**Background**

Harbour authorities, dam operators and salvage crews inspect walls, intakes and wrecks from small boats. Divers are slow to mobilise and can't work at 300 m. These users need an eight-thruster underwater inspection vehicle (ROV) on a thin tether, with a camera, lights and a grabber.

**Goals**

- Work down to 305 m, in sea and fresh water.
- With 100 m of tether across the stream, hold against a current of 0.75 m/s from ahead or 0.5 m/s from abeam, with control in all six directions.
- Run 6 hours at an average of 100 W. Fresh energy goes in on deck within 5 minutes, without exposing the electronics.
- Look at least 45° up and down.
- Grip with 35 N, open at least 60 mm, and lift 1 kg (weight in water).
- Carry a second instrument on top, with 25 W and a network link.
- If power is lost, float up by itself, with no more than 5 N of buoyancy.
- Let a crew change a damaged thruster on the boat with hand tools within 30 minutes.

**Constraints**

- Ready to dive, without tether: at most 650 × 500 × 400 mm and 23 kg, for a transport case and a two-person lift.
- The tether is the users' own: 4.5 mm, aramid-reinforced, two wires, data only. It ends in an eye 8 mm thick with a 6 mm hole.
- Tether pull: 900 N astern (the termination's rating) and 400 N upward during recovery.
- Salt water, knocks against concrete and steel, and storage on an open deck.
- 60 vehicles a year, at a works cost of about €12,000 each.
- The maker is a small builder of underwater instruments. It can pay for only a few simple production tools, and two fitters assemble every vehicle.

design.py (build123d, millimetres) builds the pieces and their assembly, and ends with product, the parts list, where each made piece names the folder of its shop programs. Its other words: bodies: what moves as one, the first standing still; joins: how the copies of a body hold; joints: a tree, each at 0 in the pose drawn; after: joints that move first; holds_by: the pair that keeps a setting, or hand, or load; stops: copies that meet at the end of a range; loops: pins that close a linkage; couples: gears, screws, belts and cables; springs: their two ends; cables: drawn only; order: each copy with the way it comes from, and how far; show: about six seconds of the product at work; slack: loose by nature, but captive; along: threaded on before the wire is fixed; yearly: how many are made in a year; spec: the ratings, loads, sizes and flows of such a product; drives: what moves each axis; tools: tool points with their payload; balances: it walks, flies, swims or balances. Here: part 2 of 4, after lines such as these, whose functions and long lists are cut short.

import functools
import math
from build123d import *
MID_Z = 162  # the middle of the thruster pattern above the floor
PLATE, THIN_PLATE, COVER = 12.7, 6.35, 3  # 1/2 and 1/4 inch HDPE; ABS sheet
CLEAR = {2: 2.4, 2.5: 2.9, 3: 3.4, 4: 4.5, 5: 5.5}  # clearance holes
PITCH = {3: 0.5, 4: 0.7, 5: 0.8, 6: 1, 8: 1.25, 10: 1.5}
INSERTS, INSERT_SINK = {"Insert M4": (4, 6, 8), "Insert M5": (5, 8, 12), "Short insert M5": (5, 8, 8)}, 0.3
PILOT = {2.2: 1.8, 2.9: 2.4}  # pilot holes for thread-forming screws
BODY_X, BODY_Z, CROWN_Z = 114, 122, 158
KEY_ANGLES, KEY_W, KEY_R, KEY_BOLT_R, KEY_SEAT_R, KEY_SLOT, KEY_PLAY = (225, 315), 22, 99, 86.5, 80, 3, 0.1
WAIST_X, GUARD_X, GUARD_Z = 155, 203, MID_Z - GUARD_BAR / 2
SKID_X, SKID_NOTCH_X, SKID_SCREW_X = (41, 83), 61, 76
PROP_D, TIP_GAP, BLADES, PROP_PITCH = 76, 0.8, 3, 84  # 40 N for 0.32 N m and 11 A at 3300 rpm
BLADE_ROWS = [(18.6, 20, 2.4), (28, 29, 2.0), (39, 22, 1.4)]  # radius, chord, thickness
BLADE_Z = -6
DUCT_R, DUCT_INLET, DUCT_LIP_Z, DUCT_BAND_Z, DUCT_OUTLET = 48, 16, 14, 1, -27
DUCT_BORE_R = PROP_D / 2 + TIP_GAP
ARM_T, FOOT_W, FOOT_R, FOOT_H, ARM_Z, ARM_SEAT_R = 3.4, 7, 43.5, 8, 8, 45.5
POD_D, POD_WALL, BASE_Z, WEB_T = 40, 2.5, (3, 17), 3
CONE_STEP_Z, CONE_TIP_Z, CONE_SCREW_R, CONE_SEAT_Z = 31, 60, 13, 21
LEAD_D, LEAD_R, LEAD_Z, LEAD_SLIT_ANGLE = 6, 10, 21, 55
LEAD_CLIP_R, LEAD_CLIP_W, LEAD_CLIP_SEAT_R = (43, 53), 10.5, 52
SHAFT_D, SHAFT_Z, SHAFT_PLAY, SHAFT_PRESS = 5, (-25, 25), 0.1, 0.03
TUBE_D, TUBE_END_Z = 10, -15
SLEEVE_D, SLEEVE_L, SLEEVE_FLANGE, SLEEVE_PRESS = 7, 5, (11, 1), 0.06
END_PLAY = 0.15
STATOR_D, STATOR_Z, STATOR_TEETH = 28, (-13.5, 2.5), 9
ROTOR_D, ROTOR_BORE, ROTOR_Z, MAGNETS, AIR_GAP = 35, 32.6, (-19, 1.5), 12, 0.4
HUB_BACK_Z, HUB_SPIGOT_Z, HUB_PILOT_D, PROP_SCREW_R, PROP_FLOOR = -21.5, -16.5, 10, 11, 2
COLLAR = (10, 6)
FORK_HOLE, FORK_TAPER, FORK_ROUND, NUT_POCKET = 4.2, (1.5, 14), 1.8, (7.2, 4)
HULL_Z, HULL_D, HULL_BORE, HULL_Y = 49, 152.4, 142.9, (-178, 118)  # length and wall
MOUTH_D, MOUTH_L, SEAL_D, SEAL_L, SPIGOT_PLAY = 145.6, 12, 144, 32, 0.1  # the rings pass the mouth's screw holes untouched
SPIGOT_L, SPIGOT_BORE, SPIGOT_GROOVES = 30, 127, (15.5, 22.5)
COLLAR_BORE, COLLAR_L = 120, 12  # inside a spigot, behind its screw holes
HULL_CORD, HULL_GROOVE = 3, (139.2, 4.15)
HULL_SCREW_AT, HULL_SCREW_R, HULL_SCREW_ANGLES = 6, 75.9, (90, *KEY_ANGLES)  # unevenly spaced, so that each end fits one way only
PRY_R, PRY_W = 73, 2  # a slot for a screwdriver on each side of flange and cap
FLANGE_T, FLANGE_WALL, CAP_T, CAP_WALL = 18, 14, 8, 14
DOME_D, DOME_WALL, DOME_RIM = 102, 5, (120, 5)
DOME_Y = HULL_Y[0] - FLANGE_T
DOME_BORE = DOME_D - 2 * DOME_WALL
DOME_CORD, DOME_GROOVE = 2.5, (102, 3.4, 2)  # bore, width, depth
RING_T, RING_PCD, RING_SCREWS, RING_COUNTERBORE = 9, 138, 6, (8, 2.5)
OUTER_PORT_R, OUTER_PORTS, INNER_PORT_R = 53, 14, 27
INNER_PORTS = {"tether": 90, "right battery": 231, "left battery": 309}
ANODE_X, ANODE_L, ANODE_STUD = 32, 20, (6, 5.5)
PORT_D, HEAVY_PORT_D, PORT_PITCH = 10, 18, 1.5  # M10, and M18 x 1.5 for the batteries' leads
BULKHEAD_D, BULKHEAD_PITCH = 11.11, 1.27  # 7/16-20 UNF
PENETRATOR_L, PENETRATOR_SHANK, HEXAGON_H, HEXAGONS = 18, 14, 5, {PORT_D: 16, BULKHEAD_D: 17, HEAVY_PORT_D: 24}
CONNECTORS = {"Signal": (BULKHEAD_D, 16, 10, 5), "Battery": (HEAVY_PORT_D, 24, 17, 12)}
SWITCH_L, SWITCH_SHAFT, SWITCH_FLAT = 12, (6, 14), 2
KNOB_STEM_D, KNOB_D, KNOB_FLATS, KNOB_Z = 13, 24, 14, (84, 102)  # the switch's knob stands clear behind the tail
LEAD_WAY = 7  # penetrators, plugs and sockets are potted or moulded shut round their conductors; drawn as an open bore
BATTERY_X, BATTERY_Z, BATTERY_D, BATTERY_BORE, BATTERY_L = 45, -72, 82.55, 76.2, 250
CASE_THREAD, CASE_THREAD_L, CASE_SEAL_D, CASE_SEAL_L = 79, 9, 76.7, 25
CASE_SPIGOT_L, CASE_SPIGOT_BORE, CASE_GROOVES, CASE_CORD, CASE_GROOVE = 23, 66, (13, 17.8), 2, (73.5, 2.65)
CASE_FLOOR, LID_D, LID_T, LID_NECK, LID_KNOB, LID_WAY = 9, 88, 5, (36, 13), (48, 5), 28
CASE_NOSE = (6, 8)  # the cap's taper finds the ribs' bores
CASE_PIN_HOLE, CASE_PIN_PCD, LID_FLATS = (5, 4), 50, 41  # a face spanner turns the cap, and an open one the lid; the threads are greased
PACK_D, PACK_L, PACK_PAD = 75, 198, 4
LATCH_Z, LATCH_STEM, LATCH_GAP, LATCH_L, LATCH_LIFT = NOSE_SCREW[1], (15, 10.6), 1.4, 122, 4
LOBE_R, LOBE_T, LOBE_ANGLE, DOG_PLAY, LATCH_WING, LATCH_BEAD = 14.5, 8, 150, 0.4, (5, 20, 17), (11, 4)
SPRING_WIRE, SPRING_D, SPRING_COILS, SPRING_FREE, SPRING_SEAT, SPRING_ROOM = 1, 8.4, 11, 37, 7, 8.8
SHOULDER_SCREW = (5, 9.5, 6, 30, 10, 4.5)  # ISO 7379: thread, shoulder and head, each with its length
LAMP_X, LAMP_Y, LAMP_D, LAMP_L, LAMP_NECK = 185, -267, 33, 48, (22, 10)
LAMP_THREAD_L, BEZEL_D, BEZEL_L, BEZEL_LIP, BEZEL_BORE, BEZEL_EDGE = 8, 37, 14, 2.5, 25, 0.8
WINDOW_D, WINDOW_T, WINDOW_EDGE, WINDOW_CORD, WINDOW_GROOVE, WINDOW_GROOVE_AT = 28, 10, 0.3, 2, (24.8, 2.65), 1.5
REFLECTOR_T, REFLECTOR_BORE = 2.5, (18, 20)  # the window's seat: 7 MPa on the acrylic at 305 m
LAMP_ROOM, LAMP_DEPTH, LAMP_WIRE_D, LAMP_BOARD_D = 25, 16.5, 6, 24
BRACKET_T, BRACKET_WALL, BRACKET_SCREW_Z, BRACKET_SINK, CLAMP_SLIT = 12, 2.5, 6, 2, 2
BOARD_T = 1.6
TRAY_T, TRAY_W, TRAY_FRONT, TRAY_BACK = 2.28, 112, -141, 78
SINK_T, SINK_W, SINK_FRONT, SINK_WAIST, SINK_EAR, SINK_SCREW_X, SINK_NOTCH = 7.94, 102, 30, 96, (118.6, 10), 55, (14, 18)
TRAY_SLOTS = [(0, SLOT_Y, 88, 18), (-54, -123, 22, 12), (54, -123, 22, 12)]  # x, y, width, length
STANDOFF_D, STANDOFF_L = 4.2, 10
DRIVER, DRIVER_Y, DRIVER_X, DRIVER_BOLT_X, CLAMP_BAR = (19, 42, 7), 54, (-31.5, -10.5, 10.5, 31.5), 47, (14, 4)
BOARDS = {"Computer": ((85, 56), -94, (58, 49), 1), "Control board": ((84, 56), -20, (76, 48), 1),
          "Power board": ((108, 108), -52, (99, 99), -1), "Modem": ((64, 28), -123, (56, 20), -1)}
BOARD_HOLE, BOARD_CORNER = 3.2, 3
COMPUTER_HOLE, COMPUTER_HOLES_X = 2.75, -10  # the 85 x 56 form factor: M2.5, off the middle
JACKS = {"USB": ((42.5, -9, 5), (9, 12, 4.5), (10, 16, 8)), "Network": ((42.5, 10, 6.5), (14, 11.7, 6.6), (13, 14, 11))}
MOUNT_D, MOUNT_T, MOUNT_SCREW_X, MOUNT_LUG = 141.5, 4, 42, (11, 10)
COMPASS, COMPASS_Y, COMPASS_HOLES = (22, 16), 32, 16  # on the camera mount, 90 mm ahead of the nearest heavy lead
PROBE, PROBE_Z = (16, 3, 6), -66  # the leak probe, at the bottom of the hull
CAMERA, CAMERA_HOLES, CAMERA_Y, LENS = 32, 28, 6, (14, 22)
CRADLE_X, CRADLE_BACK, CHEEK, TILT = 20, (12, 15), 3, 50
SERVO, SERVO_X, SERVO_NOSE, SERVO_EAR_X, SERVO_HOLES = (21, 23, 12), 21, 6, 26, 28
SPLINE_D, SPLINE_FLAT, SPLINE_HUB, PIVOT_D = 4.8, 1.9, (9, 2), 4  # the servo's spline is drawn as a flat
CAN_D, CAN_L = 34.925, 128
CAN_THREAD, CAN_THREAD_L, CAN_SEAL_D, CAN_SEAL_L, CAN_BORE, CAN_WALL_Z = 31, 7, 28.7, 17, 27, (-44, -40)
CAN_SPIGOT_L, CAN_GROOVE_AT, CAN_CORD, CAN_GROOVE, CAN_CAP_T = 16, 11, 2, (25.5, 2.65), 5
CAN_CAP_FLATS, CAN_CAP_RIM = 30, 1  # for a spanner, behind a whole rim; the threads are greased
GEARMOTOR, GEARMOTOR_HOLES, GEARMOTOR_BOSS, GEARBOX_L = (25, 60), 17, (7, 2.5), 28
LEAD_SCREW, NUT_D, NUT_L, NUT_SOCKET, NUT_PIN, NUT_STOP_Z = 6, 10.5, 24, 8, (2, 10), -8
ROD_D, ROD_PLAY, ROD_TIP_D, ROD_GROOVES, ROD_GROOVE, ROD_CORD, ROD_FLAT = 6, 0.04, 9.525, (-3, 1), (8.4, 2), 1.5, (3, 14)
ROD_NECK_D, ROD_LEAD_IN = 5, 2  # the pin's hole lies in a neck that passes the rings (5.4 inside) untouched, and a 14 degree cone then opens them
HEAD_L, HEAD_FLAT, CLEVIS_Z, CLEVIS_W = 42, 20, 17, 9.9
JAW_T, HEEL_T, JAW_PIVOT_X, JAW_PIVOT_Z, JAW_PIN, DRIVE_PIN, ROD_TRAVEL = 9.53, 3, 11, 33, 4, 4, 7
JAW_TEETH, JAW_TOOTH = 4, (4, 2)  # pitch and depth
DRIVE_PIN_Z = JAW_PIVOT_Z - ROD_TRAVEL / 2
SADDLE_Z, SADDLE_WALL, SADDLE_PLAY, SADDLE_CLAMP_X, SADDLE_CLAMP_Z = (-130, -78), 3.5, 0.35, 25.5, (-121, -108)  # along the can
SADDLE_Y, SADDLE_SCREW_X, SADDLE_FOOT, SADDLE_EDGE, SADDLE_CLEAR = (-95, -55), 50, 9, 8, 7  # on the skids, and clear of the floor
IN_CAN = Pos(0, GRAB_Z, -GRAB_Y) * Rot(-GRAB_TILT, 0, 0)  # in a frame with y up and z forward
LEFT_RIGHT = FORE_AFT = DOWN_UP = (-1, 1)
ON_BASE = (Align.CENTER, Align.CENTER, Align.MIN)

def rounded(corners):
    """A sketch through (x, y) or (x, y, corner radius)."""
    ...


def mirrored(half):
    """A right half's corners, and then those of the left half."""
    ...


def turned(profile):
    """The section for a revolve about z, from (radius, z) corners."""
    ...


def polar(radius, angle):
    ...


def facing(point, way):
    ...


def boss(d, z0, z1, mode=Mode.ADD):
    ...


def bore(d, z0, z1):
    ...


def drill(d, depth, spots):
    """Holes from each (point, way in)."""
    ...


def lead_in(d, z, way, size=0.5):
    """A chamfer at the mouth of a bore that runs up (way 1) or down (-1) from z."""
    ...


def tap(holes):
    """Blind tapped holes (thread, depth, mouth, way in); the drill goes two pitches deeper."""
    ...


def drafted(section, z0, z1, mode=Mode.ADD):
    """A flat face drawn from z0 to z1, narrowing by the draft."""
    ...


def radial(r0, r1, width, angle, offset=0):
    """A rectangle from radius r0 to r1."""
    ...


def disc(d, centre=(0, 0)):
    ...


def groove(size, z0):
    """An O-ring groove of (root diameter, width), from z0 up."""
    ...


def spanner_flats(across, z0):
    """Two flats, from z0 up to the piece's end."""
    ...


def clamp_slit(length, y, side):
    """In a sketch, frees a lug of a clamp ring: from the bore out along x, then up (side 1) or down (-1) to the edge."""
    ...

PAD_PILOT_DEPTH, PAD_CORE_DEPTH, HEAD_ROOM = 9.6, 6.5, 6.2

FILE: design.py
def make_lead_clip():
    """Holds the motor's lead on the duct's rim, under the screw of one arm; the lead is pressed in from above."""
    inside, outside = LEAD_CLIP_R
    side = Plane.XZ * rounded([(inside, DUCT_INLET + 0.3), (DUCT_R + 0.2, DUCT_INLET + 0.3), (DUCT_R + 0.2, ARM_Z - 5), (outside, ARM_Z - 5, 2), (outside, LEAD_Z + 5, 2), (inside, LEAD_Z + 5, 2)])
    with BuildPart() as clip:
        extrude(side, LEAD_CLIP_W / 2, both=True)
        with Locations(facing((ARM_SEAT_R, 0, ARM_Z), (1, 0, 0))):
            boss(HEAD_ROOM - 0.3, 0, outside - ARM_SEAT_R)
            bore(CLEAR[3], 0, outside)
            bore(HEAD_ROOM, LEAD_CLIP_SEAT_R - ARM_SEAT_R, outside)
        drill(LEAD_D + 0.2, outside, [((inside, 0, LEAD_Z), (1, 0, 0))])
        with Locations((inside, 0, LEAD_Z)):
            Box(outside, LEAD_D - 1.5, LEAD_D, align=(Align.MIN, Align.CENTER, Align.MIN), mode=Mode.SUBTRACT)
    return clip.part


FOOT_PILOT = 8.5
FOOT_HOLES = [((*polar(FOOT_R - FOOT_PILOT, 90 * k), ARM_Z), (*polar(1, 90 * k), 0)) for k in range(4)]
CONE_SCREWS = [polar(CONE_SCREW_R, a) for a in (90, 270)]


def make_motor_base():
    """Bearing tube, pod and four arms in one. The lead is potted in with the stator; it is laid in through a slit beside the arm, and leaves along +x."""
    with BuildPart() as arm:
        for radius, chord in ((POD_D / 2 - 1.5, FOOT_H), (FOOT_R - 2, FOOT_H - 1)):
            with BuildSketch(Plane.YZ.offset(radius)), Locations((0, ARM_Z)):
                Ellipse(ARM_T / 2, chord / 2)
        loft()
        with Locations((FOOT_R, 0, ARM_Z)):
            Box(FOOT_R - DUCT_BORE_R - 0.7, FOOT_W, FOOT_H, align=(Align.MAX, Align.CENTER, Align.CENTER))
        with Locations(facing((FOOT_R - 1, 0, ARM_Z), (-1, 0, 0))):
            Cylinder(2.9, FOOT_PILOT + 0.5, align=ON_BASE)
    with BuildPart() as base:
        boss(POD_D, *BASE_Z)
        bore(POD_D - 2 * POD_WALL, BASE_Z[0], ARM_Z)
        bore(POD_D - 2 * POD_WALL, ARM_Z + WEB_T, BASE_Z[1])
        boss(TUBE_D, TUBE_END_Z, STATOR_Z[1])
        chamfer(base.edges().group_by(Axis.Z)[0], 0.3)
        boss(TUBE_D + 2.6, STATOR_Z[1], BASE_Z[1])
        with Locations(*CONE_SCREWS):
            boss(6.4, ARM_Z, BASE_Z[1])
            bore(PILOT[2.9], ARM_Z, BASE_Z[1])
        with PolarLocations(0, 4):
            add(arm.part)
        drill(PILOT[2.9], FOOT_PILOT, FOOT_HOLES)
        with Locations((LEAD_R + 1.9, 0, ARM_Z)):
            Box(10, LEAD_D + 1, WEB_T, align=ON_BASE, mode=Mode.SUBTRACT)
        with Locations(Location((LEAD_R + 1.9, 0, BASE_Z[0]), LEAD_SLIT_ANGLE)):
            Box(POD_D / 2 - 3, LEAD_D + 0.3, BASE_Z[1] - BASE_Z[0], align=(Align.MIN, Align.CENTER, Align.MIN), mode=Mode.SUBTRACT)
        with Locations((POD_D / 2, 0, ARM_Z + FOOT_H / 2 + 0.3)):
            Box(8, LEAD_D + 1.2, FOOT_H, align=ON_BASE, mode=Mode.SUBTRACT)
        Hole(SLEEVE_D / 2)
        lead_in(SLEEVE_D, TUBE_END_Z, 1, 0.3)
        lead_in(SLEEVE_D, BASE_Z[1], -1, 0.3)
    return base.part


def cone_body(inset):
    """The nose cone's outside, or what lies so far inside it."""
    r, shoulder = POD_D / 2 - inset, CONE_STEP_Z + 1
    with BuildPart() as cone:
        with BuildSketch(Plane.XZ):
            with BuildLine():
                Polyline((0, CONE_TIP_Z - inset), (0, BASE_Z[1]), (r, BASE_Z[1]), *([] if inset else [(r - 0.3, CONE_STEP_Z)]), (r - 1, shoulder))
                Spline((r - 1, shoulder), (0.7 * (r - 1), 0.3 * shoulder + 0.7 * (CONE_TIP_Z - inset)), (0, CONE_TIP_Z - inset), tangents=[(-0.05, 1), (-1, 0)])
            make_face()
        revolve()
    return cone.part


CONE_NOTCH = radial(POD_D / 2 - 5, POD_D / 2 + 3, LEAD_D + 1.2, 0), BASE_Z[1], BASE_Z[1] + 7


def make_nose_cone():
    outside, inside = cone_body(0), cone_body(POD_WALL)
    with BuildPart() as room:
        add(inside)
        for spot in CONE_SCREWS:
            drafted(disc(11.6, spot), CONE_TIP_Z, BASE_Z[1], Mode.SUBTRACT)
    with BuildPart() as cone:
        add(outside)
        add(room.part, mode=Mode.SUBTRACT)
        for spot in CONE_SCREWS:
            drafted(disc(HEAD_ROOM + 1.2, spot), CONE_TIP_Z, CONE_SEAT_Z, Mode.SUBTRACT)
        with Locations(*CONE_SCREWS):
            Hole(CLEAR[3] / 2)
        drafted(*CONE_NOTCH, Mode.SUBTRACT)
    return cone.part


PROP_PILOT = (HUB_PILOT_D + 0.1, PROP_FLOOR + 4, (0, 0, HUB_BACK_Z - PROP_FLOOR), (0, 0, 1))


def propeller(hand):
    """Three blades on a cup that covers the rotor; hand 1 is right-handed."""
    sections = []
    for radius, chord, thickness in BLADE_ROWS:
        slope = hand * math.degrees(math.atan(PROP_PITCH / (2 * math.pi * radius)))
        with BuildSketch(Plane.YZ.offset(radius - (4 if radius < POD_D / 2 else 0))) as section:
            with Locations((0, BLADE_Z)):
                SlotOverall(chord, thickness, rotation=slope)
        sections.append(section.sketch)
    with BuildPart() as blade:
        loft(sections)
        Cylinder(PROP_D / 2, 4 * PROP_PITCH, mode=Mode.INTERSECT)
    with BuildPart() as prop:
        boss(POD_D, HUB_BACK_Z - PROP_FLOOR, BASE_Z[0] - 1)
        chamfer(prop.edges().group_by(Axis.Z)[0], 1)
        with PolarLocations(0, BLADES):
            add(blade.part)
        bore(ROTOR_D + 0.4, HUB_BACK_Z, BASE_Z[0])
        lead_in(ROTOR_D + 0.4, BASE_Z[0] - 1, -1)
        Hole(PROP_PILOT[0] / 2)
        with PolarLocations(PROP_SCREW_R, 2):
            Hole(CLEAR[3] / 2)
    return prop.part


def make_right_propeller():
    return propeller(1)


def make_left_propeller():
    return propeller(-1)


HUB_THRUST_Z = TUBE_END_Z - SLEEVE_FLANGE[1] - END_PLAY
HUB_SPIGOT_D, HUB_EDGE = ROTOR_BORE - 0.04, 0.3


def make_rotor_hub():
    """Joins the magnet ring to the shaft and takes the propeller"""
    with BuildPart() as hub:
        boss(HUB_PILOT_D, SHAFT_Z[0], HUB_BACK_Z)
        boss(ROTOR_D, HUB_BACK_Z, ROTOR_Z[0])
        boss(HUB_SPIGOT_D, ROTOR_Z[0], HUB_SPIGOT_Z)
        boss(SLEEVE_FLANGE[0], HUB_SPIGOT_Z, HUB_THRUST_Z)
        chamfer([hub.edges().sort_by(Axis.Z)[0], hub.edges().filter_by_position(Axis.Z, HUB_SPIGOT_Z, HUB_SPIGOT_Z).sort_by(SortBy.LENGTH)[-1]], HUB_EDGE)
        Hole(SHAFT_D / 2)
        with PolarLocations(PROP_SCREW_R, 2):
            Hole(3 / 2)
    return hub.part


SHAFT = [(0, SHAFT_Z[1]), ((SHAFT_D - SHAFT_PLAY) / 2 - 0.4, SHAFT_Z[1]), ((SHAFT_D - SHAFT_PLAY) / 2, SHAFT_Z[1] - 0.4), ((SHAFT_D - SHAFT_PLAY) / 2, HUB_THRUST_Z),
         ((SHAFT_D + SHAFT_PRESS) / 2, HUB_THRUST_Z - 0.4), ((SHAFT_D + SHAFT_PRESS) / 2, SHAFT_Z[0]), (0, SHAFT_Z[0])]


def make_shaft():
    """Knurled where it is pressed into the rotor hub, and free in the sleeves"""
    with BuildPart() as shaft:
        revolve(turned(SHAFT))
    return shaft.part


def make_stator():
    with BuildPart() as stator:
        boss(STATOR_D - 3, *STATOR_Z)
        with Locations((0, 0, STATOR_Z[0] + 2)), PolarLocations(STATOR_D / 2 - 2.5, STATOR_TEETH):
            Box(5, 7, STATOR_Z[1] - STATOR_Z[0] - 4, align=ON_BASE)
        Cylinder(STATOR_D / 2, 60, mode=Mode.INTERSECT)
        Hole(TUBE_D / 2 + 0.03)
    return stator.part


def make_magnet_ring():
    inside = STATOR_D / 2 + AIR_GAP
    with BuildPart() as ring:
        boss(ROTOR_D, *ROTOR_Z)
        Hole(ROTOR_BORE / 2)
        with Locations((0, 0, STATOR_Z[0] + 1)), PolarLocations(inside, MAGNETS):
            Box(2.2, 6, STATOR_Z[1] - STATOR_Z[0] - 2.5, align=(Align.MIN, Align.CENTER, Align.MIN))
    return ring.part


def make_sleeve():
    with BuildPart() as sleeve:
        boss(SLEEVE_FLANGE[0], 0, SLEEVE_FLANGE[1])
        boss(SLEEVE_D + SLEEVE_PRESS, SLEEVE_FLANGE[1] - SLEEVE_L, 0)
        Hole(SHAFT_D / 2 + 0.01)
    return sleeve.part


def make_collar():
    with BuildPart() as collar:
        boss(COLLAR[0], 0, COLLAR[1])
        Hole(SHAFT_D / 2)
        drill(3, COLLAR[0], [((0, 0, COLLAR[1] / 2), (1, 0, 0))])
    return collar.part


# ---------------------------------------------------------------- pressure hull

HULL_L = HULL_Y[1] - HULL_Y[0]
# From a mouth (z = 0) inward
HULL_MOUTH = [(MOUTH_D / 2 + 0.5, 0), (MOUTH_D / 2, -1.5), (MOUTH_D / 2, -MOUTH_L), (SEAL_D / 2, -MOUTH_L - 1.5), (SEAL_D / 2, -SEAL_L), (HULL_BORE / 2, -SEAL_L - 1.5)]
# From the shoulder (z = 0) to the spigot's end
SPIGOT = [((MOUTH_D - SPIGOT_PLAY) / 2, 0), ((MOUTH_D - SPIGOT_PLAY) / 2, 1 - MOUTH_L), ((SEAL_D - SPIGOT_PLAY) / 2, -MOUTH_L), ((SEAL_D - SPIGOT_PLAY) / 2, 1 - SPIGOT_L),
          ((SEAL_D - SPIGOT_PLAY) / 2 - 0.5, -SPIGOT_L)]
SPIGOT_INSIDE = [(SPIGOT_BORE / 2, -SPIGOT_L), (SPIGOT_BORE / 2, -COLLAR_L - 3), (COLLAR_BORE / 2, -COLLAR_L)]


def tube_profile(d, length, mouth):
    """A tube about z = 0 with the same mouth at both ends."""
    end = [(d / 2, length / 2), *((r, z + length / 2) for r, z in mouth)]
    return [*end, *((r, -z) for r, z in reversed(end))]


HULL_SCREWS = [((*polar(HULL_SCREW_R, a), sz * (HULL_L / 2 - HULL_SCREW_AT)), (*polar(1, a), 0)) for sz in DOWN_UP for a in HULL_SCREW_ANGLES]
HULL_COUNTERSINK = 6.7 + 2 * (HULL_D / 2 - HULL_SCREW_R)


def make_hull_tube():
    with BuildPart() as tube:
        revolve(turned(tube_profile(HULL_D, HULL_L, HULL_MOUTH)))
        with Locations(*[facing(Vector(point) + Vector(way) * (HULL_D / 2 - HULL_SCREW_R), way) for point, way in HULL_SCREWS]):
            CounterSinkHole(CLEAR[3] / 2, HULL_COUNTERSINK / 2, 8, 90)
    return tube.part


SPIGOT_TAPS = [(3, 5.5, (*polar(SPIGOT[0][0], a), -HULL_SCREW_AT), (*polar(-1, a), 0)) for a in HULL_SCREW_ANGLES]


def spigot_features():
    for at in SPIGOT_GROOVES:
        groove(HULL_GROOVE, -at - HULL_GROOVE[1])
    tap(SPIGOT_TAPS)
    with PolarLocations(PRY_R, 2):
        Box(HULL_D / 2, HULL_D, PRY_W, align=(Align.MIN, Align.CENTER, Align.MIN), mode=Mode.SUBTRACT)


RING_HOLES = [polar(RING_PCD / 2, k * 360 / RING_SCREWS) for k in range(RING_SCREWS)]
RING_TAPS = [(4, 11, (x, y, FLANGE_T), (0, 0, -1)) for x, y in RING_HOLES]


def make_front_flange():
    """The dome's seat, with the groove for its face seal."""
    with BuildPart() as flange:
        revolve(turned([(DOME_BORE / 2, FLANGE_T), (HULL_D / 2, FLANGE_T), (HULL_D / 2, 0), *SPIGOT, *SPIGOT_INSIDE,
                        (COLLAR_BORE / 2, FLANGE_T - FLANGE_WALL), (DOME_BORE / 2, FLANGE_T - FLANGE_WALL)]))
        spigot_features()
        inner, width, depth = DOME_GROOVE
        with BuildSketch(Plane.XY.offset(FLANGE_T)):
            Circle(inner / 2 + width)
            Circle(inner / 2, mode=Mode.SUBTRACT)
        extrude(amount=-depth, mode=Mode.SUBTRACT)
        tap(RING_TAPS)
    return flange.part


def outer_port(k):
    return polar(OUTER_PORT_R, 90 + k * 360 / OUTER_PORTS)


def inner_port(name):
    return polar(INNER_PORT_R, INNER_PORTS[name])


# The ports of each (thread, pitch); the switch is in the middle
PORTS = {(PORT_D, PORT_PITCH): [*map(outer_port, range(OUTER_PORTS)), (0, 0)], (BULKHEAD_D, BULKHEAD_PITCH): [inner_port("tether")],
         (HEAVY_PORT_D, PORT_PITCH): [inner_port("left battery"), inner_port("right battery")]}
CAP_TAPS = [*((4, 7.5, (sx * SINK_SCREW_X, 0, CAP_T - CAP_WALL), (0, 0, 1)) for sx in LEFT_RIGHT), (ANODE_STUD[0], ANODE_STUD[1] + 1.5, (ANODE_X, 0, CAP_T), (0, 0, -1))]


def make_rear_cap():
    """Carries every penetrator and the hull's anode, and the heat sink with the electronics tray on its inside"""
    floor = CAP_T - CAP_WALL
    with BuildPart() as cap:
        revolve(turned([(0, CAP_T), (HULL_D / 2 - 1, CAP_T), (HULL_D / 2, CAP_T - 1), (HULL_D / 2, 0), *SPIGOT, *SPIGOT_INSIDE, (COLLAR_BORE / 2, floor), (0, floor)]))
        spigot_features()
        with Locations(*[Location((*polar(PRY_R, a), 0), a) for a in KEY_ANGLES]):
            Box(HULL_D / 2, HULL_D, KEY_SLOT, align=(Align.MIN, Align.CENTER, Align.MIN), mode=Mode.SUBTRACT)
        for (thread, _), spots in PORTS.items():
            with Locations(*spots):
                Hole(thread / 2)
        tap(CAP_TAPS)
    return cap.part


KNOB_FOOT, KNOB_BORE, KNOB_SCREW_Z = SWITCH_L + 1, SWITCH_SHAFT[0] + 0.1, SWITCH_L + SWITCH_SHAFT[1] / 2


def make_switch_knob():
    """A paddle on a long stem; it goes on after the switch is tightened, with its set screw on the shaft's flat. z counts from the rear cap"""
    with BuildPart() as knob:
        boss(KNOB_D, *KNOB_Z)
        with Locations((0, 0, KNOB_Z[0])):
            Box(KNOB_D, KNOB_FLATS, KNOB_D, align=ON_BASE, mode=Mode.INTERSECT)
        boss(KNOB_STEM_D, KNOB_FOOT, KNOB_Z[0])
        bore(KNOB_BORE, KNOB_FOOT, KNOB_FOOT + SWITCH_SHAFT[1])
        drill(3, KNOB_STEM_D, [((0, 0, KNOB_SCREW_Z), (1, 0, 0))])
    return knob.part


def make_dome():
    with BuildPart() as dome:
        Sphere(DOME_D / 2, arc_size1=0, align=ON_BASE)
        boss(DOME_RIM[0], 0, DOME_RIM[1])
        Sphere(DOME_BORE / 2, mode=Mode.SUBTRACT)
    return dome.part


RING_BORE, RING_RECESS = DOME_D + 1, DOME_RIM[0] + 0.4


def make_dome_ring():
    with BuildPart() as ring:
        revolve(turned([(RING_BORE / 2, DOME_RIM[1]), (RING_BORE / 2, RING_T - 2), (RING_BORE / 2 + 2, RING_T), (HULL_D / 2 - 1, RING_T), (HULL_D / 2, RING_T - 1),
                        (HULL_D / 2, 0), (RING_RECESS / 2, 0), (RING_RECESS / 2, DOME_RIM[1])]))
        with Locations(*[(x, y, RING_T) for x, y in RING_HOLES]):
            CounterBoreHole(CLEAR[4] / 2, RING_COUNTERBORE[0] / 2, RING_COUNTERBORE[1])
    return ring.part


# ---------------------------------------------------------------- battery modules

def screw_mouth(thread, thread_l, seal, seal_l, inside):
    """A mouth with a 1 mm pitch thread and a sealing bore behind it, from z = 0 inward."""
    return [(thread / 2, 0), (thread / 2, -thread_l - 2), (thread / 2 - 0.55, -thread_l - 2), (seal / 2, -thread_l - 3.6), (seal / 2, -seal_l), (inside / 2, -seal_l - 1)]


def screw_spigot(thread, thread_l, seal, length):
    """The plug for such a mouth, from its shoulder (z = 0) to its end; a relief lies under the shoulder."""
    land = (seal - SPIGOT_PLAY) / 2
    return [(thread / 2 - 0.8, 0), (thread / 2 - 0.8, -2), (thread / 2, -2), (thread / 2, 1 - thread_l), (land, -thread_l), (land, 0.8 - length), (land - 0.4, -length)]


CASE_MOUTH = screw_mouth(CASE_THREAD, CASE_THREAD_L, CASE_SEAL_D, CASE_SEAL_L, BATTERY_BORE)
CASE_SPIGOT = screw_spigot(CASE_THREAD, CASE_THREAD_L, CASE_SEAL_D, CASE_SPIGOT_L)


def make_battery_tube():
    with BuildPart() as tube:
        revolve(turned(tube_profile(BATTERY_D, BATTERY_L, CASE_MOUTH)))
    return tube.part


def battery_end(outside, port_d):
    with BuildPart() as end:
        revolve(turned([*outside, *CASE_SPIGOT, (CASE_SPIGOT_BORE / 2, -CASE_SPIGOT_L), (CASE_SPIGOT_BORE / 2, -1), (0, -1)]))
        for at in CASE_GROOVES:
            groove(CASE_GROOVE, -at - CASE_GROOVE[1])
        Hole(port_d / 2)
    return end.part


CASE_TAPER = [(BATTERY_D / 2 - CASE_NOSE[0], CASE_FLOOR), (BATTERY_D / 2, CASE_FLOOR - CASE_NOSE[1])]
CASE_PIN_HOLES = [((*polar(CASE_PIN_PCD / 2, 90 * k), CASE_FLOOR), (0, 0, -1)) for k in range(4)]


def make_battery_cap():
    """Its relief valve lets out the gas of a failing cell; the blind holes beside it take a face spanner."""
    blank = battery_end([(0, CASE_FLOOR), *CASE_TAPER, (BATTERY_D / 2, 0)], PORT_D)
    with BuildPart() as cap:
        add(blank)
        drill(*CASE_PIN_HOLE, CASE_PIN_HOLES)
    return cap.part


LID_TOP = LID_T + LID_NECK[1] + LID_KNOB[1]


def make_battery_lid():
    """Its flange stops on the rib under the latch, its knob pulls the module out, and the connector sits in its middle."""
    neck, knob = LID_NECK[0] / 2, LID_KNOB[0] / 2
    blank = battery_end([(0, LID_TOP), (knob - 1, LID_TOP), (knob, LID_TOP - 1), (knob, LID_TOP - LID_KNOB[1]), (neck, LID_TOP - LID_KNOB[1]), (neck, LID_T),
                         (LID_D / 2, LID_T), (LID_D / 2, 0)], HEAVY_PORT_D)
    with BuildPart() as lid:
        add(blank)
        bore(LID_WAY, -1, LID_TOP - PENETRATOR_SHANK)
        spanner_flats(LID_FLATS, LID_TOP - LID_KNOB[1])
    return lid.part


def make_pack():
    with BuildPart() as pack:
        Cylinder(PACK_D / 2, PACK_L)
        fillet(pack.edges().filter_by(GeomType.CIRCLE), 2)
    return pack.part


PAD_RING = (74, 50)


def make_pack_pad():
    with BuildPart() as pad:
        boss(PAD_RING[0], 0, PACK_PAD)
        Hole(PAD_RING[1] / 2)
    return pad.part


LATCH_SEAT = SHOULDER_SCREW[3] - INSERT_SINK


def make_latch():
    """Captive on a shoulder screw in the aft rib (z = 0). With its wing down, its spring presses its lobe on both battery lids, and its dog lies between their flanges, so that it can't turn.

    Pulled aft by the wing's bead, the dog clears them, and half a turn frees the modules. Modules that push it aft go with it, and keep the dog between them.
    """
    lobe = rounded([(0, 0), polar(2 * LOBE_R, 270 - LOBE_ANGLE / 2), (0, -4 * LOBE_R), polar(2 * LOBE_R, 270 + LOBE_ANGLE / 2)]) & disc(2 * LOBE_R)
    thick, reach, long = LATCH_WING
    with BuildPart() as latch:
        extrude(Pos(0, 0, LATCH_GAP) * lobe, LID_T + LOBE_T - LATCH_GAP, dir=(0, 0, 1))
        with Locations(*[(sx * BATTERY_X, BATTERY_Z - LATCH_Z) for sx in LEFT_RIGHT]):
            bore(LID_D + 2 * DOG_PLAY, 0, LID_T)
            lead_in(LID_D + 2 * DOG_PLAY, LATCH_GAP, 1)
        boss(LATCH_STEM[0], LATCH_GAP, LATCH_L)
        with BuildSketch(Plane.XZ), Locations((0, LATCH_L)):
            Rectangle(thick, long, align=(Align.CENTER, Align.MAX))
            SlotOverall(*LATCH_BEAD, align=(Align.CENTER, Align.MAX))
        extrude(amount=reach)
        bore(LATCH_STEM[1], LATCH_SEAT - LATCH_LIFT, LATCH_L)
        bore(SPRING_ROOM, SPRING_SEAT, LATCH_L)
        Hole(SHOULDER_SCREW[2] / 2 + 0.15)
    return latch.part


def make_latch_spring():
    """A compression spring round the shoulder screw, drawn as a tube of its fitted length."""
    with BuildPart() as spring:
        boss(SPRING_D, 0, LATCH_SEAT - SPRING_SEAT)
        Hole(SPRING_D / 2 - SPRING_WIRE)
    return spring.part


# ---------------------------------------------------------------- lamps

LAMP_OUTSIDE = [(LAMP_D / 2 - 0.8, 0), (LAMP_D / 2, -0.8), (LAMP_D / 2, LAMP_NECK[1] - LAMP_L), (LAMP_NECK[0] / 2, -LAMP_L)]
LAMP_LEDGE = WINDOW_T + REFLECTOR_T
LAMP_INSIDE = [(WINDOW_D / 2 + 0.4, 0), (WINDOW_D / 2, -1.1), (WINDOW_D / 2, -LAMP_LEDGE), (LAMP_ROOM / 2, -LAMP_LEDGE), (LAMP_ROOM / 2, -LAMP_DEPTH), (LAMP_WIRE_D / 2, -LAMP_DEPTH)]
LAMP_TAP_DEPTH = PENETRATOR_SHANK + 2 * PORT_PITCH


def make_lamp_body():
    """Solid behind the board, so that the LEDs' heat goes straight to the water."""
    with BuildPart() as body:
        revolve(turned([*LAMP_OUTSIDE, (LAMP_WIRE_D / 2, -LAMP_L), *reversed(LAMP_INSIDE)]))
        tap([(PORT_D, LAMP_TAP_DEPTH, (0, 0, -LAMP_L), (0, 0, 1))])
    return body.part


def make_bezel():
    with BuildPart() as bezel:
        boss(BEZEL_D, BEZEL_LIP - BEZEL_L, BEZEL_LIP)
        chamfer(bezel.edges().filter_by(GeomType.CIRCLE), BEZEL_EDGE)
        bore(LAMP_D, BEZEL_LIP - BEZEL_L, 0)  # M33 x 1
        bore(LAMP_D + 0.2, BEZEL_LIP - BEZEL_L, 1 - LAMP_THREAD_L)
        Hole(BEZEL_BORE / 2)
    return bezel.part


def make_window():
    with BuildPart() as window:
        boss(WINDOW_D - SPIGOT_PLAY, -WINDOW_T, 0)
        chamfer(window.edges().group_by(Axis.Z)[0], WINDOW_EDGE)
        groove(WINDOW_GROOVE, -WINDOW_GROOVE_AT - WINDOW_GROOVE[1])
    return window.part


def make_reflector():
    """A bright ring on the body's ledge, which gives the window a wide seat"""
    r = (WINDOW_D - SPIGOT_PLAY) / 2
    with BuildPart() as ring:
        revolve(turned([(REFLECTOR_BORE[0] / 2, 0), (r - WINDOW_EDGE, 0), (r, WINDOW_EDGE), (r, REFLECTOR_T), (REFLECTOR_BORE[1] / 2, REFLECTOR_T)]))
    return ring.part


def make_lamp_board():
    with BuildPart() as board:
        boss(LAMP_BOARD_D, 0, BOARD_T)
    return board.part


BRACKET_CLAMP_X, BRACKET_CLAMP_SEAT = LAMP_D / 2 + 3.5, 7


def make_lamp_bracket():
    """A slit ring round the lamp (the origin), and a foot on the guard's waist; x points inboard."""
    reach = LAMP_X - WAIST_X
    with BuildPart() as bracket:
        with BuildSketch():
            Circle(LAMP_D / 2 + BRACKET_WALL)
            with Locations((LAMP_D / 2 - 4, 0)):
                RectangleRounded(reach - LAMP_D / 2 + 11, 2 * BRACKET_SCREW_Z + 11, 4, align=(Align.MIN, Align.CENTER))
            Circle(LAMP_D / 2 + 0.05, mode=Mode.SUBTRACT)
            clamp_slit(BRACKET_CLAMP_X + 3.5, 0, 1)
        extrude(amount=BRACKET_T)
        lead_in(LAMP_D + 0.1, 0, 1)
        lead_in(LAMP_D + 0.1, BRACKET_T, -1)
        with Locations(*[(reach, sz * BRACKET_SCREW_Z, BRACKET_T) for sz in DOWN_UP]):
            CounterBoreHole(CLEAR[4] / 2, 3.8, BRACKET_SINK)
        drill(CLEAR[3], 14, [((BRACKET_CLAMP_X, 0, BRACKET_T / 2), (0, 1, 0))])
        drill(6.2, 12, [((BRACKET_CLAMP_X, BRACKET_CLAMP_SEAT, BRACKET_T / 2), (0, 1, 0))])
        drill(PILOT[2.9], 14, [((BRACKET_CLAMP_X, 0, BRACKET_T / 2), (0, -1, 0))])
    return bracket.part


# ---------------------------------------------------------------- electronics and camera

CAP_FLOOR_Y = HULL_Y[1] + CAP_T - CAP_WALL  # the rear cap's inner face


def board_holes(name):
    across, along = BOARDS[name][2]
    return [(sx * across / 2 + COMPUTER_HOLES_X * (name == "Computer"), sy * along / 2) for sx in LEFT_RIGHT for sy in FORE_AFT]


MOUNT_SCREWS = [(sx * MOUNT_SCREW_X, TRAY_FRONT + MOUNT_LUG[0] / 2) for sx in LEFT_RIGHT]
DRIVER_BOLTS = [(sx * DRIVER_BOLT_X, DRIVER_Y) for sx in LEFT_RIGHT]
TRAY_HOLES = [(STANDOFF_D, (x, y + BOARDS[name][1])) for name in BOARDS for x, y in board_holes(name)] + [(CLEAR[3], spot) for spot in MOUNT_SCREWS + DRIVER_BOLTS]


def tray_outline():
    with BuildSketch() as floor:
        with Locations((0, TRAY_FRONT)):
            RectangleRounded(TRAY_W, TRAY_BACK - TRAY_FRONT, 3, align=(Align.CENTER, Align.MIN))
        for x, y, width, length in TRAY_SLOTS:
            with Locations((x, y)):
                RectangleRounded(width, length, 4, mode=Mode.SUBTRACT)
        for d, spot in TRAY_HOLES:
            with Locations(spot):
                Circle(d / 2, mode=Mode.SUBTRACT)
    return floor.sketch


def make_tray():
    """Carries the boards on both faces; the drivers' bolts clamp it on the heat sink, on thermal paste."""
    with BuildPart() as tray:
        extrude(tray_outline(), TRAY_T)
    return tray.part


SINK_EAR_Y = CAP_FLOOR_Y - SINK_EAR[1]
SINK_HOLES = [((sx * SINK_SCREW_X, SINK_EAR_Y, 0), (0, 1, 0)) for sx in LEFT_RIGHT]


def sink_outline():
    return rounded(mirrored([(SINK_W / 2, SINK_FRONT, 3), (SINK_W / 2, TRAY_BACK - 8, 5), (SINK_WAIST / 2, TRAY_BACK, 5), (SINK_WAIST / 2, SINK_EAR_Y, 2.6), (SINK_EAR[0] / 2, SINK_EAR_Y),
                             (SINK_EAR[0] / 2, CAP_FLOOR_Y), (SINK_NOTCH[0] / 2, CAP_FLOOR_Y), (SINK_NOTCH[0] / 2, CAP_FLOOR_Y - SINK_NOTCH[1], 5)]))

def make_heat_sink():
    """Its edge is screwed to the rear cap on thermal paste: 0.7 K/W from the drivers to the water, or 27 K at full thrust."""
    with BuildPart() as sink:
        extrude(sink_outline(), SINK_T / 2, both=True)
        with Locations(*DRIVER_BOLTS):
            Hole(CLEAR[3] / 2)
        drill(CLEAR[4], SINK_EAR[1], SINK_HOLES)
    return sink.part


def bare_board(name, parts=()):
    """A board, and on a bought one its larger parts as (x, y, width, length, height)."""
    with BuildPart() as board:
        with BuildSketch():
            RectangleRounded(*BOARDS[name][0], BOARD_CORNER)
            with Locations(*board_holes(name)):
                Circle((COMPUTER_HOLE if name == "Computer" else BOARD_HOLE) / 2, mode=Mode.SUBTRACT)
        extrude(amount=BOARD_T)
        for x, y, *size in parts:
            with Locations((x, y, BOARD_T)):
                Box(*size, align=ON_BASE)
    return board.part


def make_power_board():
    return bare_board("Power board")


def make_control_board():
    return bare_board("Control board")


def jack_nose(kind, grow=0.0, mode=Mode.ADD):
    (x, y, z), (long, wide, high), _ = JACKS[kind]
    with Locations((x, y, BOARD_T + z)):
        Box(long, wide + grow, high + grow, align=(Align.MAX, Align.CENTER, Align.CENTER), mode=mode)


def make_computer():
    network_y, usb_y = (JACKS[kind][0][1] for kind in ("Network", "USB"))
    board = bare_board("Computer", [(-6, 0, 22, 22, 10), (31.5, network_y, 22, 16, 13.5), (31.5, usb_y, 22, 15, 15), (COMPUTER_HOLES_X, 24.5, 51, 5, 8.5), (0, -24.5, 22, 4, 5.5)])
    with BuildPart() as computer:
        add(board)
        for kind in JACKS:
            jack_nose(kind, mode=Mode.SUBTRACT)
    return computer.part


def make_angled_plug(kind):
    """In the computer's frame. Its lead leaves along the hull, 15 mm inside the tube."""
    (x, y, z), _, body = JACKS[kind]
    with BuildPart() as plug:
        with Locations((x, y, BOARD_T + z)):
            Box(*body, align=(Align.MIN, Align.CENTER, Align.CENTER))
        jack_nose(kind, 0.04)
    return plug.part


COMPASS_SCREWS = [COMPASS_Y + sy * COMPASS_HOLES / 2 for sy in FORE_AFT]


def make_compass():
    with BuildPart() as board:
        with BuildSketch():
            RectangleRounded(*COMPASS, 2)
            with GridLocations(COMPASS_HOLES, 0, 2, 1):
                Circle(CLEAR[2] / 2, mode=Mode.SUBTRACT)
        extrude(amount=BOARD_T)
        with Locations((0, 0, BOARD_T)):
            Box(3, 3, 1, align=ON_BASE)
        with Locations((0, COMPASS[1] / 2 - 2.5, BOARD_T)):
            Box(8, 4, 3, align=ON_BASE)
    return board.part


def make_leak_probe():
    with BuildPart() as probe:
        Box(*PROBE, align=(Align.CENTER, Align.MIN, Align.CENTER))
    return probe.part


def make_modem():
    return bare_board("Modem", [(0, 0, 22, 18, 5), (-27, 0, 10, 10, 9), (27, 0, 10, 10, 9)])


def make_driver():
    with BuildPart() as driver:
        Box(*DRIVER, align=ON_BASE)
        fillet(driver.edges().filter_by(Axis.Z), 2)
    return driver.part


def make_driver_clamp():
    """A grid that locates and shuts in four motor drivers, which lie on thermal tape; it is open for their leads."""
    high, spots = DRIVER[2] + CLAMP_BAR[1], [(x, 0) for x in DRIVER_X]
    with BuildPart() as grid:
        with BuildSketch():
            RectangleRounded(2 * DRIVER_BOLT_X + 12, CLAMP_BAR[0], 3)
            RectangleRounded(2 * DRIVER_X[-1] + DRIVER[0] + 4, DRIVER[1] + 4, 2)
        extrude(amount=high)
        with Locations(*spots):
            Box(DRIVER[0] + 0.4, DRIVER[1] + 0.4, DRIVER[2], align=ON_BASE, mode=Mode.SUBTRACT)
            with Locations(*[(0, sy * (CLAMP_BAR[0] + DRIVER[1]) / 2) for sy in FORE_AFT]):
                Box(DRIVER[0] - 1.6, DRIVER[1], high, align=ON_BASE, mode=Mode.SUBTRACT)
        with Locations(*[(x, 0) for x, _ in DRIVER_BOLTS]):
            Hole(CLEAR[3] / 2)
    return grid.part


SERVO_Y = SERVO[1] / 2 - SERVO_NOSE
SERVO_SCREWS = [SERVO_Y + sy * SERVO_HOLES / 2 for sy in FORE_AFT]


def make_camera_mount():
    """A disc that steadies the tray in the tube, with two arms that reach the dome's centre (the origin)."""
    back = TRAY_FRONT - DOME_Y
    arm = Plane.YZ * rounded([(-13, -10, 5), (26, -10), (back - 1, -17), (back - 1, 17), (26, 10), (-13, 10, 5)])
    with BuildPart() as mount:
        with BuildSketch(Plane.XZ.offset(-back)):
            Circle(MOUNT_D / 2)
            with PolarLocations(42, 6, 30):
                Circle(13, mode=Mode.SUBTRACT)
            with Locations((0, 16)):
                SlotOverall(30, 16, mode=Mode.SUBTRACT)
        extrude(amount=MOUNT_T)
        with Locations(*[(x, back, SINK_T / 2) for x, _ in MOUNT_SCREWS]):
            Box(MOUNT_LUG[0], *MOUNT_LUG, align=(Align.CENTER, Align.MIN, Align.MAX))
        extrude(Pos(SERVO_EAR_X, 0, 0) * arm, SERVO_EAR_X - SERVO_X - 0.5, dir=(-1, 0, 0))
        extrude(Pos(-SERVO_EAR_X, 0, 0) * arm, SERVO_EAR_X - CRADLE_X - 0.4, dir=(1, 0, 0))
        with Locations((SERVO_EAR_X, SERVO_Y, 0)):
            Box(12, SERVO[1] + 0.4, SERVO[2] + 0.4, mode=Mode.SUBTRACT)
        drill(PILOT[2.2], 6, [((SERVO_EAR_X, y, 0), (-1, 0, 0)) for y in SERVO_SCREWS])
        drill(PIVOT_D + 0.2, 8, [((-SERVO_EAR_X, 0, 0), (1, 0, 0))])
        drill(PILOT[2.2], 6, [((-SERVO_EAR_X, y, 0), (1, 0, 0)) for y in COMPASS_SCREWS])
        drill(PILOT[2.9], MOUNT_LUG[1], [((x, y - DOME_Y, SINK_T / 2), (0, 0, -1)) for x, y in MOUNT_SCREWS])
    return mount.part


CAMERA_SCREWS = [(sx * CAMERA_HOLES / 2, sz * CAMERA_HOLES / 2) for sx in LEFT_RIGHT for sz in DOWN_UP]


def spline_section(play=0.0):
    with BuildSketch(Plane.YZ) as section:
        Circle(SPLINE_D / 2 + play)
        with Locations((0, SPLINE_FLAT + play)):
            Rectangle(SPLINE_D, SPLINE_D, align=(Align.CENTER, Align.MIN), mode=Mode.SUBTRACT)
    return section.sketch


SPLINE_X = CRADLE_X - CHEEK


def make_cradle():
    """The servo's centre screw, driven through the pivot's holes, draws it onto the spline."""
    cheek = Plane.YZ * rounded([(-6, -6, 5), (CRADLE_BACK[1], -10), (CRADLE_BACK[1], 10), (-6, 6, 5)])
    spline = Pos(SPLINE_X, 0, 0) * spline_section(0.12)
    with BuildPart() as cradle:
        with BuildSketch(Plane.XZ.offset(-CRADLE_BACK[1])):
            RectangleRounded(2 * CRADLE_X, CAMERA + 2, 3)
            Circle(8, mode=Mode.SUBTRACT)
        extrude(amount=CRADLE_BACK[1] - CRADLE_BACK[0])
        for sx in LEFT_RIGHT:
            extrude(Pos(sx * CRADLE_X, 0, 0) * cheek, CHEEK, dir=(-sx, 0, 0))
        with Locations(*[facing((x, CAMERA_Y + BOARD_T, z), (0, 1, 0)) for x, z in CAMERA_SCREWS]):
            boss(5.5, 0, CRADLE_BACK[0] - CAMERA_Y - BOARD_T)
            bore(PILOT[2.2], 0, CRADLE_BACK[1])
        with Locations(facing((SPLINE_X, 0, 0), (-1, 0, 0))):
            boss(SPLINE_HUB[0], 0, SPLINE_HUB[1])
            bore(CLEAR[2], 0, SPLINE_HUB[1])
        extrude(spline, CHEEK, dir=(1, 0, 0), mode=Mode.SUBTRACT)
        drill(PIVOT_D + 0.3, CHEEK, [((-CRADLE_X, 0, 0), (1, 0, 0))])
    return cradle.part


def make_camera():
    with BuildPart() as camera:
        with BuildSketch(Plane.XZ.offset(-CAMERA_Y - BOARD_T)):
            RectangleRounded(CAMERA, CAMERA, 2)
            with Locations(*CAMERA_SCREWS):
                Circle(CLEAR[2] / 2, mode=Mode.SUBTRACT)
        extrude(amount=BOARD_T)
        with Locations(facing((0, CAMERA_Y, 0), (0, -1, 0))):
            Box(17, 17, 6, align=ON_BASE)
            boss(LENS[0], 6, LENS[1] - 5)
            boss(LENS[0] + 3, LENS[1] - 5, LENS[1])
            bore(LENS[0] - 2, LENS[1] - 1, LENS[1])
    return camera.part


def make_servo_case():
    with BuildPart() as case:
        with Locations((SERVO_X, SERVO_Y, 0)):
            Box(*SERVO, align=(Align.MIN, Align.CENTER, Align.CENTER))
        with Locations((SERVO_EAR_X, SERVO_Y, 0)):
            Box(2, SERVO_HOLES + 5, SERVO[2], align=(Align.MIN, Align.CENTER, Align.CENTER))
        drill(CLEAR[2], 2, [((SERVO_EAR_X, y, 0), (1, 0, 0)) for y in SERVO_SCREWS])
        drill(SPLINE_D + 0.1, 5, [((SERVO_X, 0, 0), (1, 0, 0))])
    return case.part


def make_servo_output():
    spline = Pos(SPLINE_X, 0, 0) * spline_section()
    with BuildPart() as output:
        extrude(spline, CHEEK + 0.5, dir=(1, 0, 0))
        with Locations(facing((CRADLE_X + 0.5, 0, 0), (1, 0, 0))):
            boss(SPLINE_D, 0, SERVO_X - CRADLE_X + 4.4)
        drill(2, 5.5, [((SPLINE_X, 0, 0), (1, 0, 0))])
    return output.part


# ---------------------------------------------------------------- grabber

CAN_MOUTH = screw_mouth(CAN_THREAD, CAN_THREAD_L, CAN_SEAL_D, CAN_SEAL_L, CAN_BORE)
CAN_SPIGOT = screw_spigot(CAN_THREAD, CAN_THREAD_L, CAN_SEAL_D, CAN_SPIGOT_L)
CAN_NECK, CAN_WAY, NUT_ROOM = GEARMOTOR_BOSS[0] + 0.2, PORT_D + 4, NUT_D + 1


def make_grabber_can():
    """A tube with a wall across it, to which the gear motor is screwed."""
    rear = [(r, -CAN_L - z) for r, z in CAN_MOUTH]
    with BuildPart() as can:
        revolve(turned([(CAN_D / 2, 0), *CAN_MOUTH, (CAN_BORE / 2, CAN_WALL_Z[1]), (CAN_NECK / 2, CAN_WALL_Z[1]), (CAN_NECK / 2, CAN_WALL_Z[0]), (CAN_BORE / 2, CAN_WALL_Z[0]),
                        *reversed(rear), (CAN_D / 2, -CAN_L)]))
        with PolarLocations(GEARMOTOR_HOLES / 2, 2):
            bore(CLEAR[3], *CAN_WALL_Z)
    return can.part


def can_plug(length, edge, hole):
    with BuildPart() as plug:
        revolve(turned([(hole / 2, length), (CAN_D / 2 - edge, length), (CAN_D / 2, length - edge), (CAN_D / 2, 0), *CAN_SPIGOT, (hole / 2, -CAN_SPIGOT_L)]))
        groove(CAN_GROOVE, -CAN_GROOVE_AT - CAN_GROOVE[1])
    return plug.part


def make_grabber_cap():
    blank = can_plug(CAN_CAP_T, 1, PORT_D)
    with BuildPart() as cap:
        add(blank)
        bore(CAN_WAY, -CAN_SPIGOT_L, CAN_CAP_T - PENETRATOR_SHANK)
        spanner_flats(CAN_CAP_FLATS, CAN_CAP_RIM)
    return cap.part


HEAD_FLAT_Z = CLEVIS_Z + 4
HEAD_HOLES = [(x, JAW_PIVOT_Z) for x in (-JAW_PIVOT_X, JAW_PIVOT_X)]


def make_grabber_head():
    """Guides the push rod and seals it with two rings, stops its nut, and holds the jaws in a clevis, whose walls shut in the rod's cross pin."""
    blank = can_plug(HEAD_L, 2, ROD_D)
    with BuildPart() as head:
        add(blank)
        with Locations((0, 0, CLEVIS_Z)):
            Box(2 * CAN_D, CLEVIS_W, HEAD_L, align=ON_BASE, mode=Mode.SUBTRACT)
        with Locations(*[(0, sy * (HEAD_FLAT + CAN_D) / 2, HEAD_FLAT_Z) for sy in DOWN_UP]):
            Box(2 * CAN_D, CAN_D, HEAD_L, align=ON_BASE, mode=Mode.SUBTRACT)
        drill(JAW_PIN, HEAD_FLAT, [((x, HEAD_FLAT / 2, z), (0, -1, 0)) for x, z in HEAD_HOLES])
        bore(NUT_ROOM, -CAN_SPIGOT_L, NUT_STOP_Z)
        for z in ROD_GROOVES:
            bore(ROD_GROOVE[0], z - ROD_GROOVE[1] / 2, z + ROD_GROOVE[1] / 2)
    return head.part


NUT_Z = NUT_STOP_Z - ROD_TRAVEL  # the nut's face, with the jaws shut
NUT_PIN_Z, ROD_BACK_Z, LEAD_TIP_Z = NUT_Z - NUT_SOCKET / 2, NUT_Z - NUT_SOCKET, NUT_Z - NUT_SOCKET - 1
NUT_THREAD_Z = LEAD_TIP_Z + 1.5 * PITCH[LEAD_SCREW]
ROD_TIP_Z, ROD_R, ROD_NECK_R, ROD_SHOULDER_Z = DRIVE_PIN_Z + 4.5, (ROD_D - ROD_PLAY) / 2, (ROD_NECK_D - ROD_PLAY) / 2, CLEVIS_Z + 1
ROD_NECK = [(ROD_NECK_R - 0.4, ROD_BACK_Z), (ROD_NECK_R, ROD_BACK_Z + 0.4), (ROD_NECK_R, NUT_Z)]
ROD = [(0, ROD_BACK_Z), *ROD_NECK, (ROD_R, NUT_Z + ROD_LEAD_IN), (ROD_R, ROD_SHOULDER_Z), (ROD_TIP_D / 2, ROD_SHOULDER_Z), (ROD_TIP_D / 2, ROD_TIP_Z), (0, ROD_TIP_Z)]


def make_push_rod():
    """A neck for the nut, an unbroken stem through the seals, and a flat end whose cross pin works the jaws, which keep it from turning."""
    with BuildPart() as rod:
        revolve(turned(ROD))
        with Locations(*[(0, sy * (ROD_FLAT[0] + ROD_TIP_D) / 2, ROD_TIP_Z - ROD_FLAT[1]) for sy in DOWN_UP]):
            Box(2 * ROD_TIP_D, ROD_TIP_D, ROD_FLAT[1], align=ON_BASE, mode=Mode.SUBTRACT)
        for d, z in ((DRIVE_PIN, DRIVE_PIN_Z), (NUT_PIN[0], NUT_PIN_Z)):
            drill(d, ROD_TIP_D, [((0, ROD_TIP_D / 2, z), (0, -1, 0))])
    return rod.part


def make_drive_nut():
    """Bronze, and greased; pinned on the rod's neck. Its face stops on the head when the jaws are open."""
    with BuildPart() as nut:
        boss(NUT_D, NUT_Z - NUT_L, NUT_Z)
        chamfer(nut.edges().group_by(Axis.Z)[-1], 0.3)
        bore(ROD_NECK_D, NUT_Z - NUT_L, NUT_Z)
        bore(LEAD_SCREW, NUT_Z - NUT_L, NUT_THREAD_Z)
        drill(NUT_PIN[0], NUT_D, [((0, NUT_D / 2, NUT_PIN_Z), (0, -1, 0))])
    return nut.part


JAW_HUB_R, JAW_L, HEEL_L, HEEL_W, HEEL_SLOT = 5.5, 62, 14.5, 10.6, (8.6, DRIVE_PIN + 0.1)
HEEL_ANGLE = 180 + math.degrees(math.atan(ROD_TRAVEL / 2 / JAW_PIVOT_X))
JAW_SHUT_X = 0.05 - JAW_PIVOT_X
# From the hooked tip back along the teeth; the throat's front flank stands 80 degrees off the pull
JAW_PAD = [(JAW_SHUT_X + JAW_TOOTH[1] * (k % 2), JAW_L - 1 - k * JAW_TOOTH[0] / 2) for k in range(2 * JAW_TEETH + 1)]
JAW_ROOT = [(-JAW_HUB_R, 9, 4), (-JAW_HUB_R, -JAW_HUB_R, 5), (JAW_HUB_R, -JAW_HUB_R, 5)]
JAW_FINGER = [(JAW_HUB_R, 8, 8), (10, 20, 12), (10, 43, 14), (JAW_SHUT_X + 3, JAW_L, 2), (JAW_SHUT_X, JAW_L), *JAW_PAD, (JAW_SHUT_X, 44), (-2, 42.4, 4), (2.5, 33, 8), (1.5, 22, 8), *JAW_ROOT]


def jaw_outline():
    finger, heel = rounded(JAW_FINGER), radial(0, HEEL_L, HEEL_W, HEEL_ANGLE)
    with BuildSketch() as jaw:
        add([finger, heel])
        fillet(jaw.vertices().sort_by_distance((-JAW_HUB_R, HEEL_W / 3, 0))[0], 2)
    return jaw.sketch


def make_jaw():
    """About its pivot, pointing along y. The other jaw is the same piece turned over, so that the heels pass each other."""
    with BuildPart() as jaw:
        extrude(jaw_outline(), HEEL_T, dir=(0, 0, 1))
        extrude(rounded(JAW_FINGER), JAW_T)
        Hole(JAW_PIN / 2 + 0.05)
        with BuildSketch(), Locations(Rot(0, 0, HEEL_ANGLE) * Pos(HEEL_SLOT[0], 0)):
            SlotOverall(HEEL_L, HEEL_SLOT[1], align=(Align.MIN, Align.CENTER))
        extrude(amount=HEEL_T, mode=Mode.SUBTRACT)
    return jaw.part


SADDLE_SEAT = -BODY_Z - PLATE
SADDLE_SCREWS = [(sx * SADDLE_SCREW_X, SADDLE_SEAT - SADDLE_FOOT, -y) for sx in LEFT_RIGHT for y in SADDLE_Y]
SADDLE_LUG = (-12, 2)  # where the clamp's bolts and nuts bear


def make_saddle():
    """y up and z forward. A sleeve round the can, with a slit that two bolts draw shut, on a deck between the skids and a foot under them."""
    front, back, half = SADDLE_EDGE - SADDLE_Y[0], -SADDLE_EDGE - SADDLE_Y[1], SKID_X[0] - 0.5
    deck = Plane.XZ * rounded(mirrored([(half, back), (half, front + 20, 10), (SADDLE_CLAMP_X + 5, front + 42, 5)]))
    lug_z = SADDLE_CLAMP_Z[1] + 6
    with BuildPart() as saddle:
        extrude(Pos(0, SADDLE_SEAT, 0) * deck, PLATE - 0.3, dir=(0, 1, 0))
        with BuildSketch(Plane.XZ.offset(-SADDLE_SEAT)), Locations((0, back)):
            RectangleRounded(2 * (SADDLE_SCREW_X + SADDLE_EDGE), front - back, 5, align=(Align.CENTER, Align.MIN))
        extrude(amount=SADDLE_FOOT)
        with BuildSketch(Plane.XZ), Locations((0, back - 10)):  # the way for the lead
            RectangleRounded(2 * SADDLE_CLAMP_X, front - back, 8, align=(Align.CENTER, Align.MIN))
        extrude(amount=MID_Z, mode=Mode.SUBTRACT)
        with Locations(IN_CAN):
            boss(CAN_D + 2 * SADDLE_WALL, *SADDLE_Z)
            with Locations((0, SADDLE_LUG[0], SADDLE_Z[0] + 2)):
                Box(SADDLE_CLAMP_X + 5, -SADDLE_LUG[0], lug_z - SADDLE_Z[0] - 2, align=(Align.MIN, Align.MIN, Align.MIN))
            bore(CAN_D + SADDLE_PLAY, -CAN_L - CAN_CAP_T, 0)
            bore(2 * HEXAGONS[PORT_D] - 8, -2 * CAN_L, 0)
            lead_in(CAN_D + SADDLE_PLAY, SADDLE_Z[1], -1, 1)
            with Locations((0, SADDLE_LUG[0] / 2, SADDLE_Z[0] - 1)):
                Box(half, CLAMP_SLIT, lug_z - SADDLE_Z[0] + 1, align=(Align.MIN, Align.MIN, Align.MIN), mode=Mode.SUBTRACT)
            with Locations((0, SADDLE_LUG[0] / 2 + CLAMP_SLIT, lug_z)):
                Box(half, CAN_D, CLAMP_SLIT, align=(Align.MIN, Align.MAX, Align.MIN), mode=Mode.SUBTRACT)
            with Locations(*[facing((SADDLE_CLAMP_X, SADDLE_LUG[1], z), (0, 1, 0)) for z in SADDLE_CLAMP_Z]) as nuts:
                bore(CLEAR[4], -CAN_D, 0)
                pockets = nuts.locations
        extrude([place * Face(Wire.make_polygon([polar(NUT_POCKET[0] / math.sqrt(3), 60 * k) for k in range(6)])) for place in pockets], CAN_D, mode=Mode.SUBTRACT)
        drill(CLEAR[4], SADDLE_FOOT, [(seat, (0, 1, 0)) for seat in SADDLE_SCREWS])
        split(bisect_by=Plane.ZX.offset(SADDLE_CLEAR - MID_Z))
    return saddle.part


def make_gearmotor_case():
    with BuildPart() as case:
        boss(GEARMOTOR[0], -GEARBOX_L, 0)
        boss(GEARMOTOR[0] - 0.6, -GEARMOTOR[1], -GEARBOX_L)
        boss(GEARMOTOR_BOSS[0], 0, GEARMOTOR_BOSS[1])
        bore(4.1, -6, GEARMOTOR_BOSS[1])
        with PolarLocations(GEARMOTOR_HOLES / 2, 2):
            bore(3, -6, 0)
    return case.part


def make_lead_screw():
    with BuildPart() as screw:
        boss(4, -5.9, GEARMOTOR_BOSS[1] + 0.1)
        boss(LEAD_SCREW, GEARMOTOR_BOSS[1] + 0.1, LEAD_TIP_Z - CAN_WALL_Z[0])
    return screw.part


# ---------------------------------------------------------------- bought fittings and standard parts

def hexagon(across_flats, z0, z1, mode=Mode.ADD):
    extrude(Pos(0, 0, z0) * Face(Wire.make_polygon([polar(across_flats / math.sqrt(3), 60 * k) for k in range(6)])), z1 - z0, dir=(0, 0, 1), mode=mode)


def port_fitting(body_d, length, hole=0, thread=PORT_D):
    """A hexagon that seals on its face, with a threaded shank below and a round body above."""
    with BuildPart() as fitting:
        boss(thread, -PENETRATOR_SHANK, 0)
        hexagon(HEXAGONS[thread], 0, HEXAGON_H)
        boss(body_d, HEXAGON_H, length)
        if hole:
            Hole(hole / 2)
    return fitting.part


def make_penetrator():
    return port_fitting(13, PENETRATOR_L, LEAD_WAY)


def make_heavy_penetrator():
    return port_fitting(21, PENETRATOR_L + 6, CONNECTORS["Battery"][3], HEAVY_PORT_D)


def make_depth_sensor():
    return port_fitting(12, 9)


def make_vent():
    return port_fitting(14, 16)
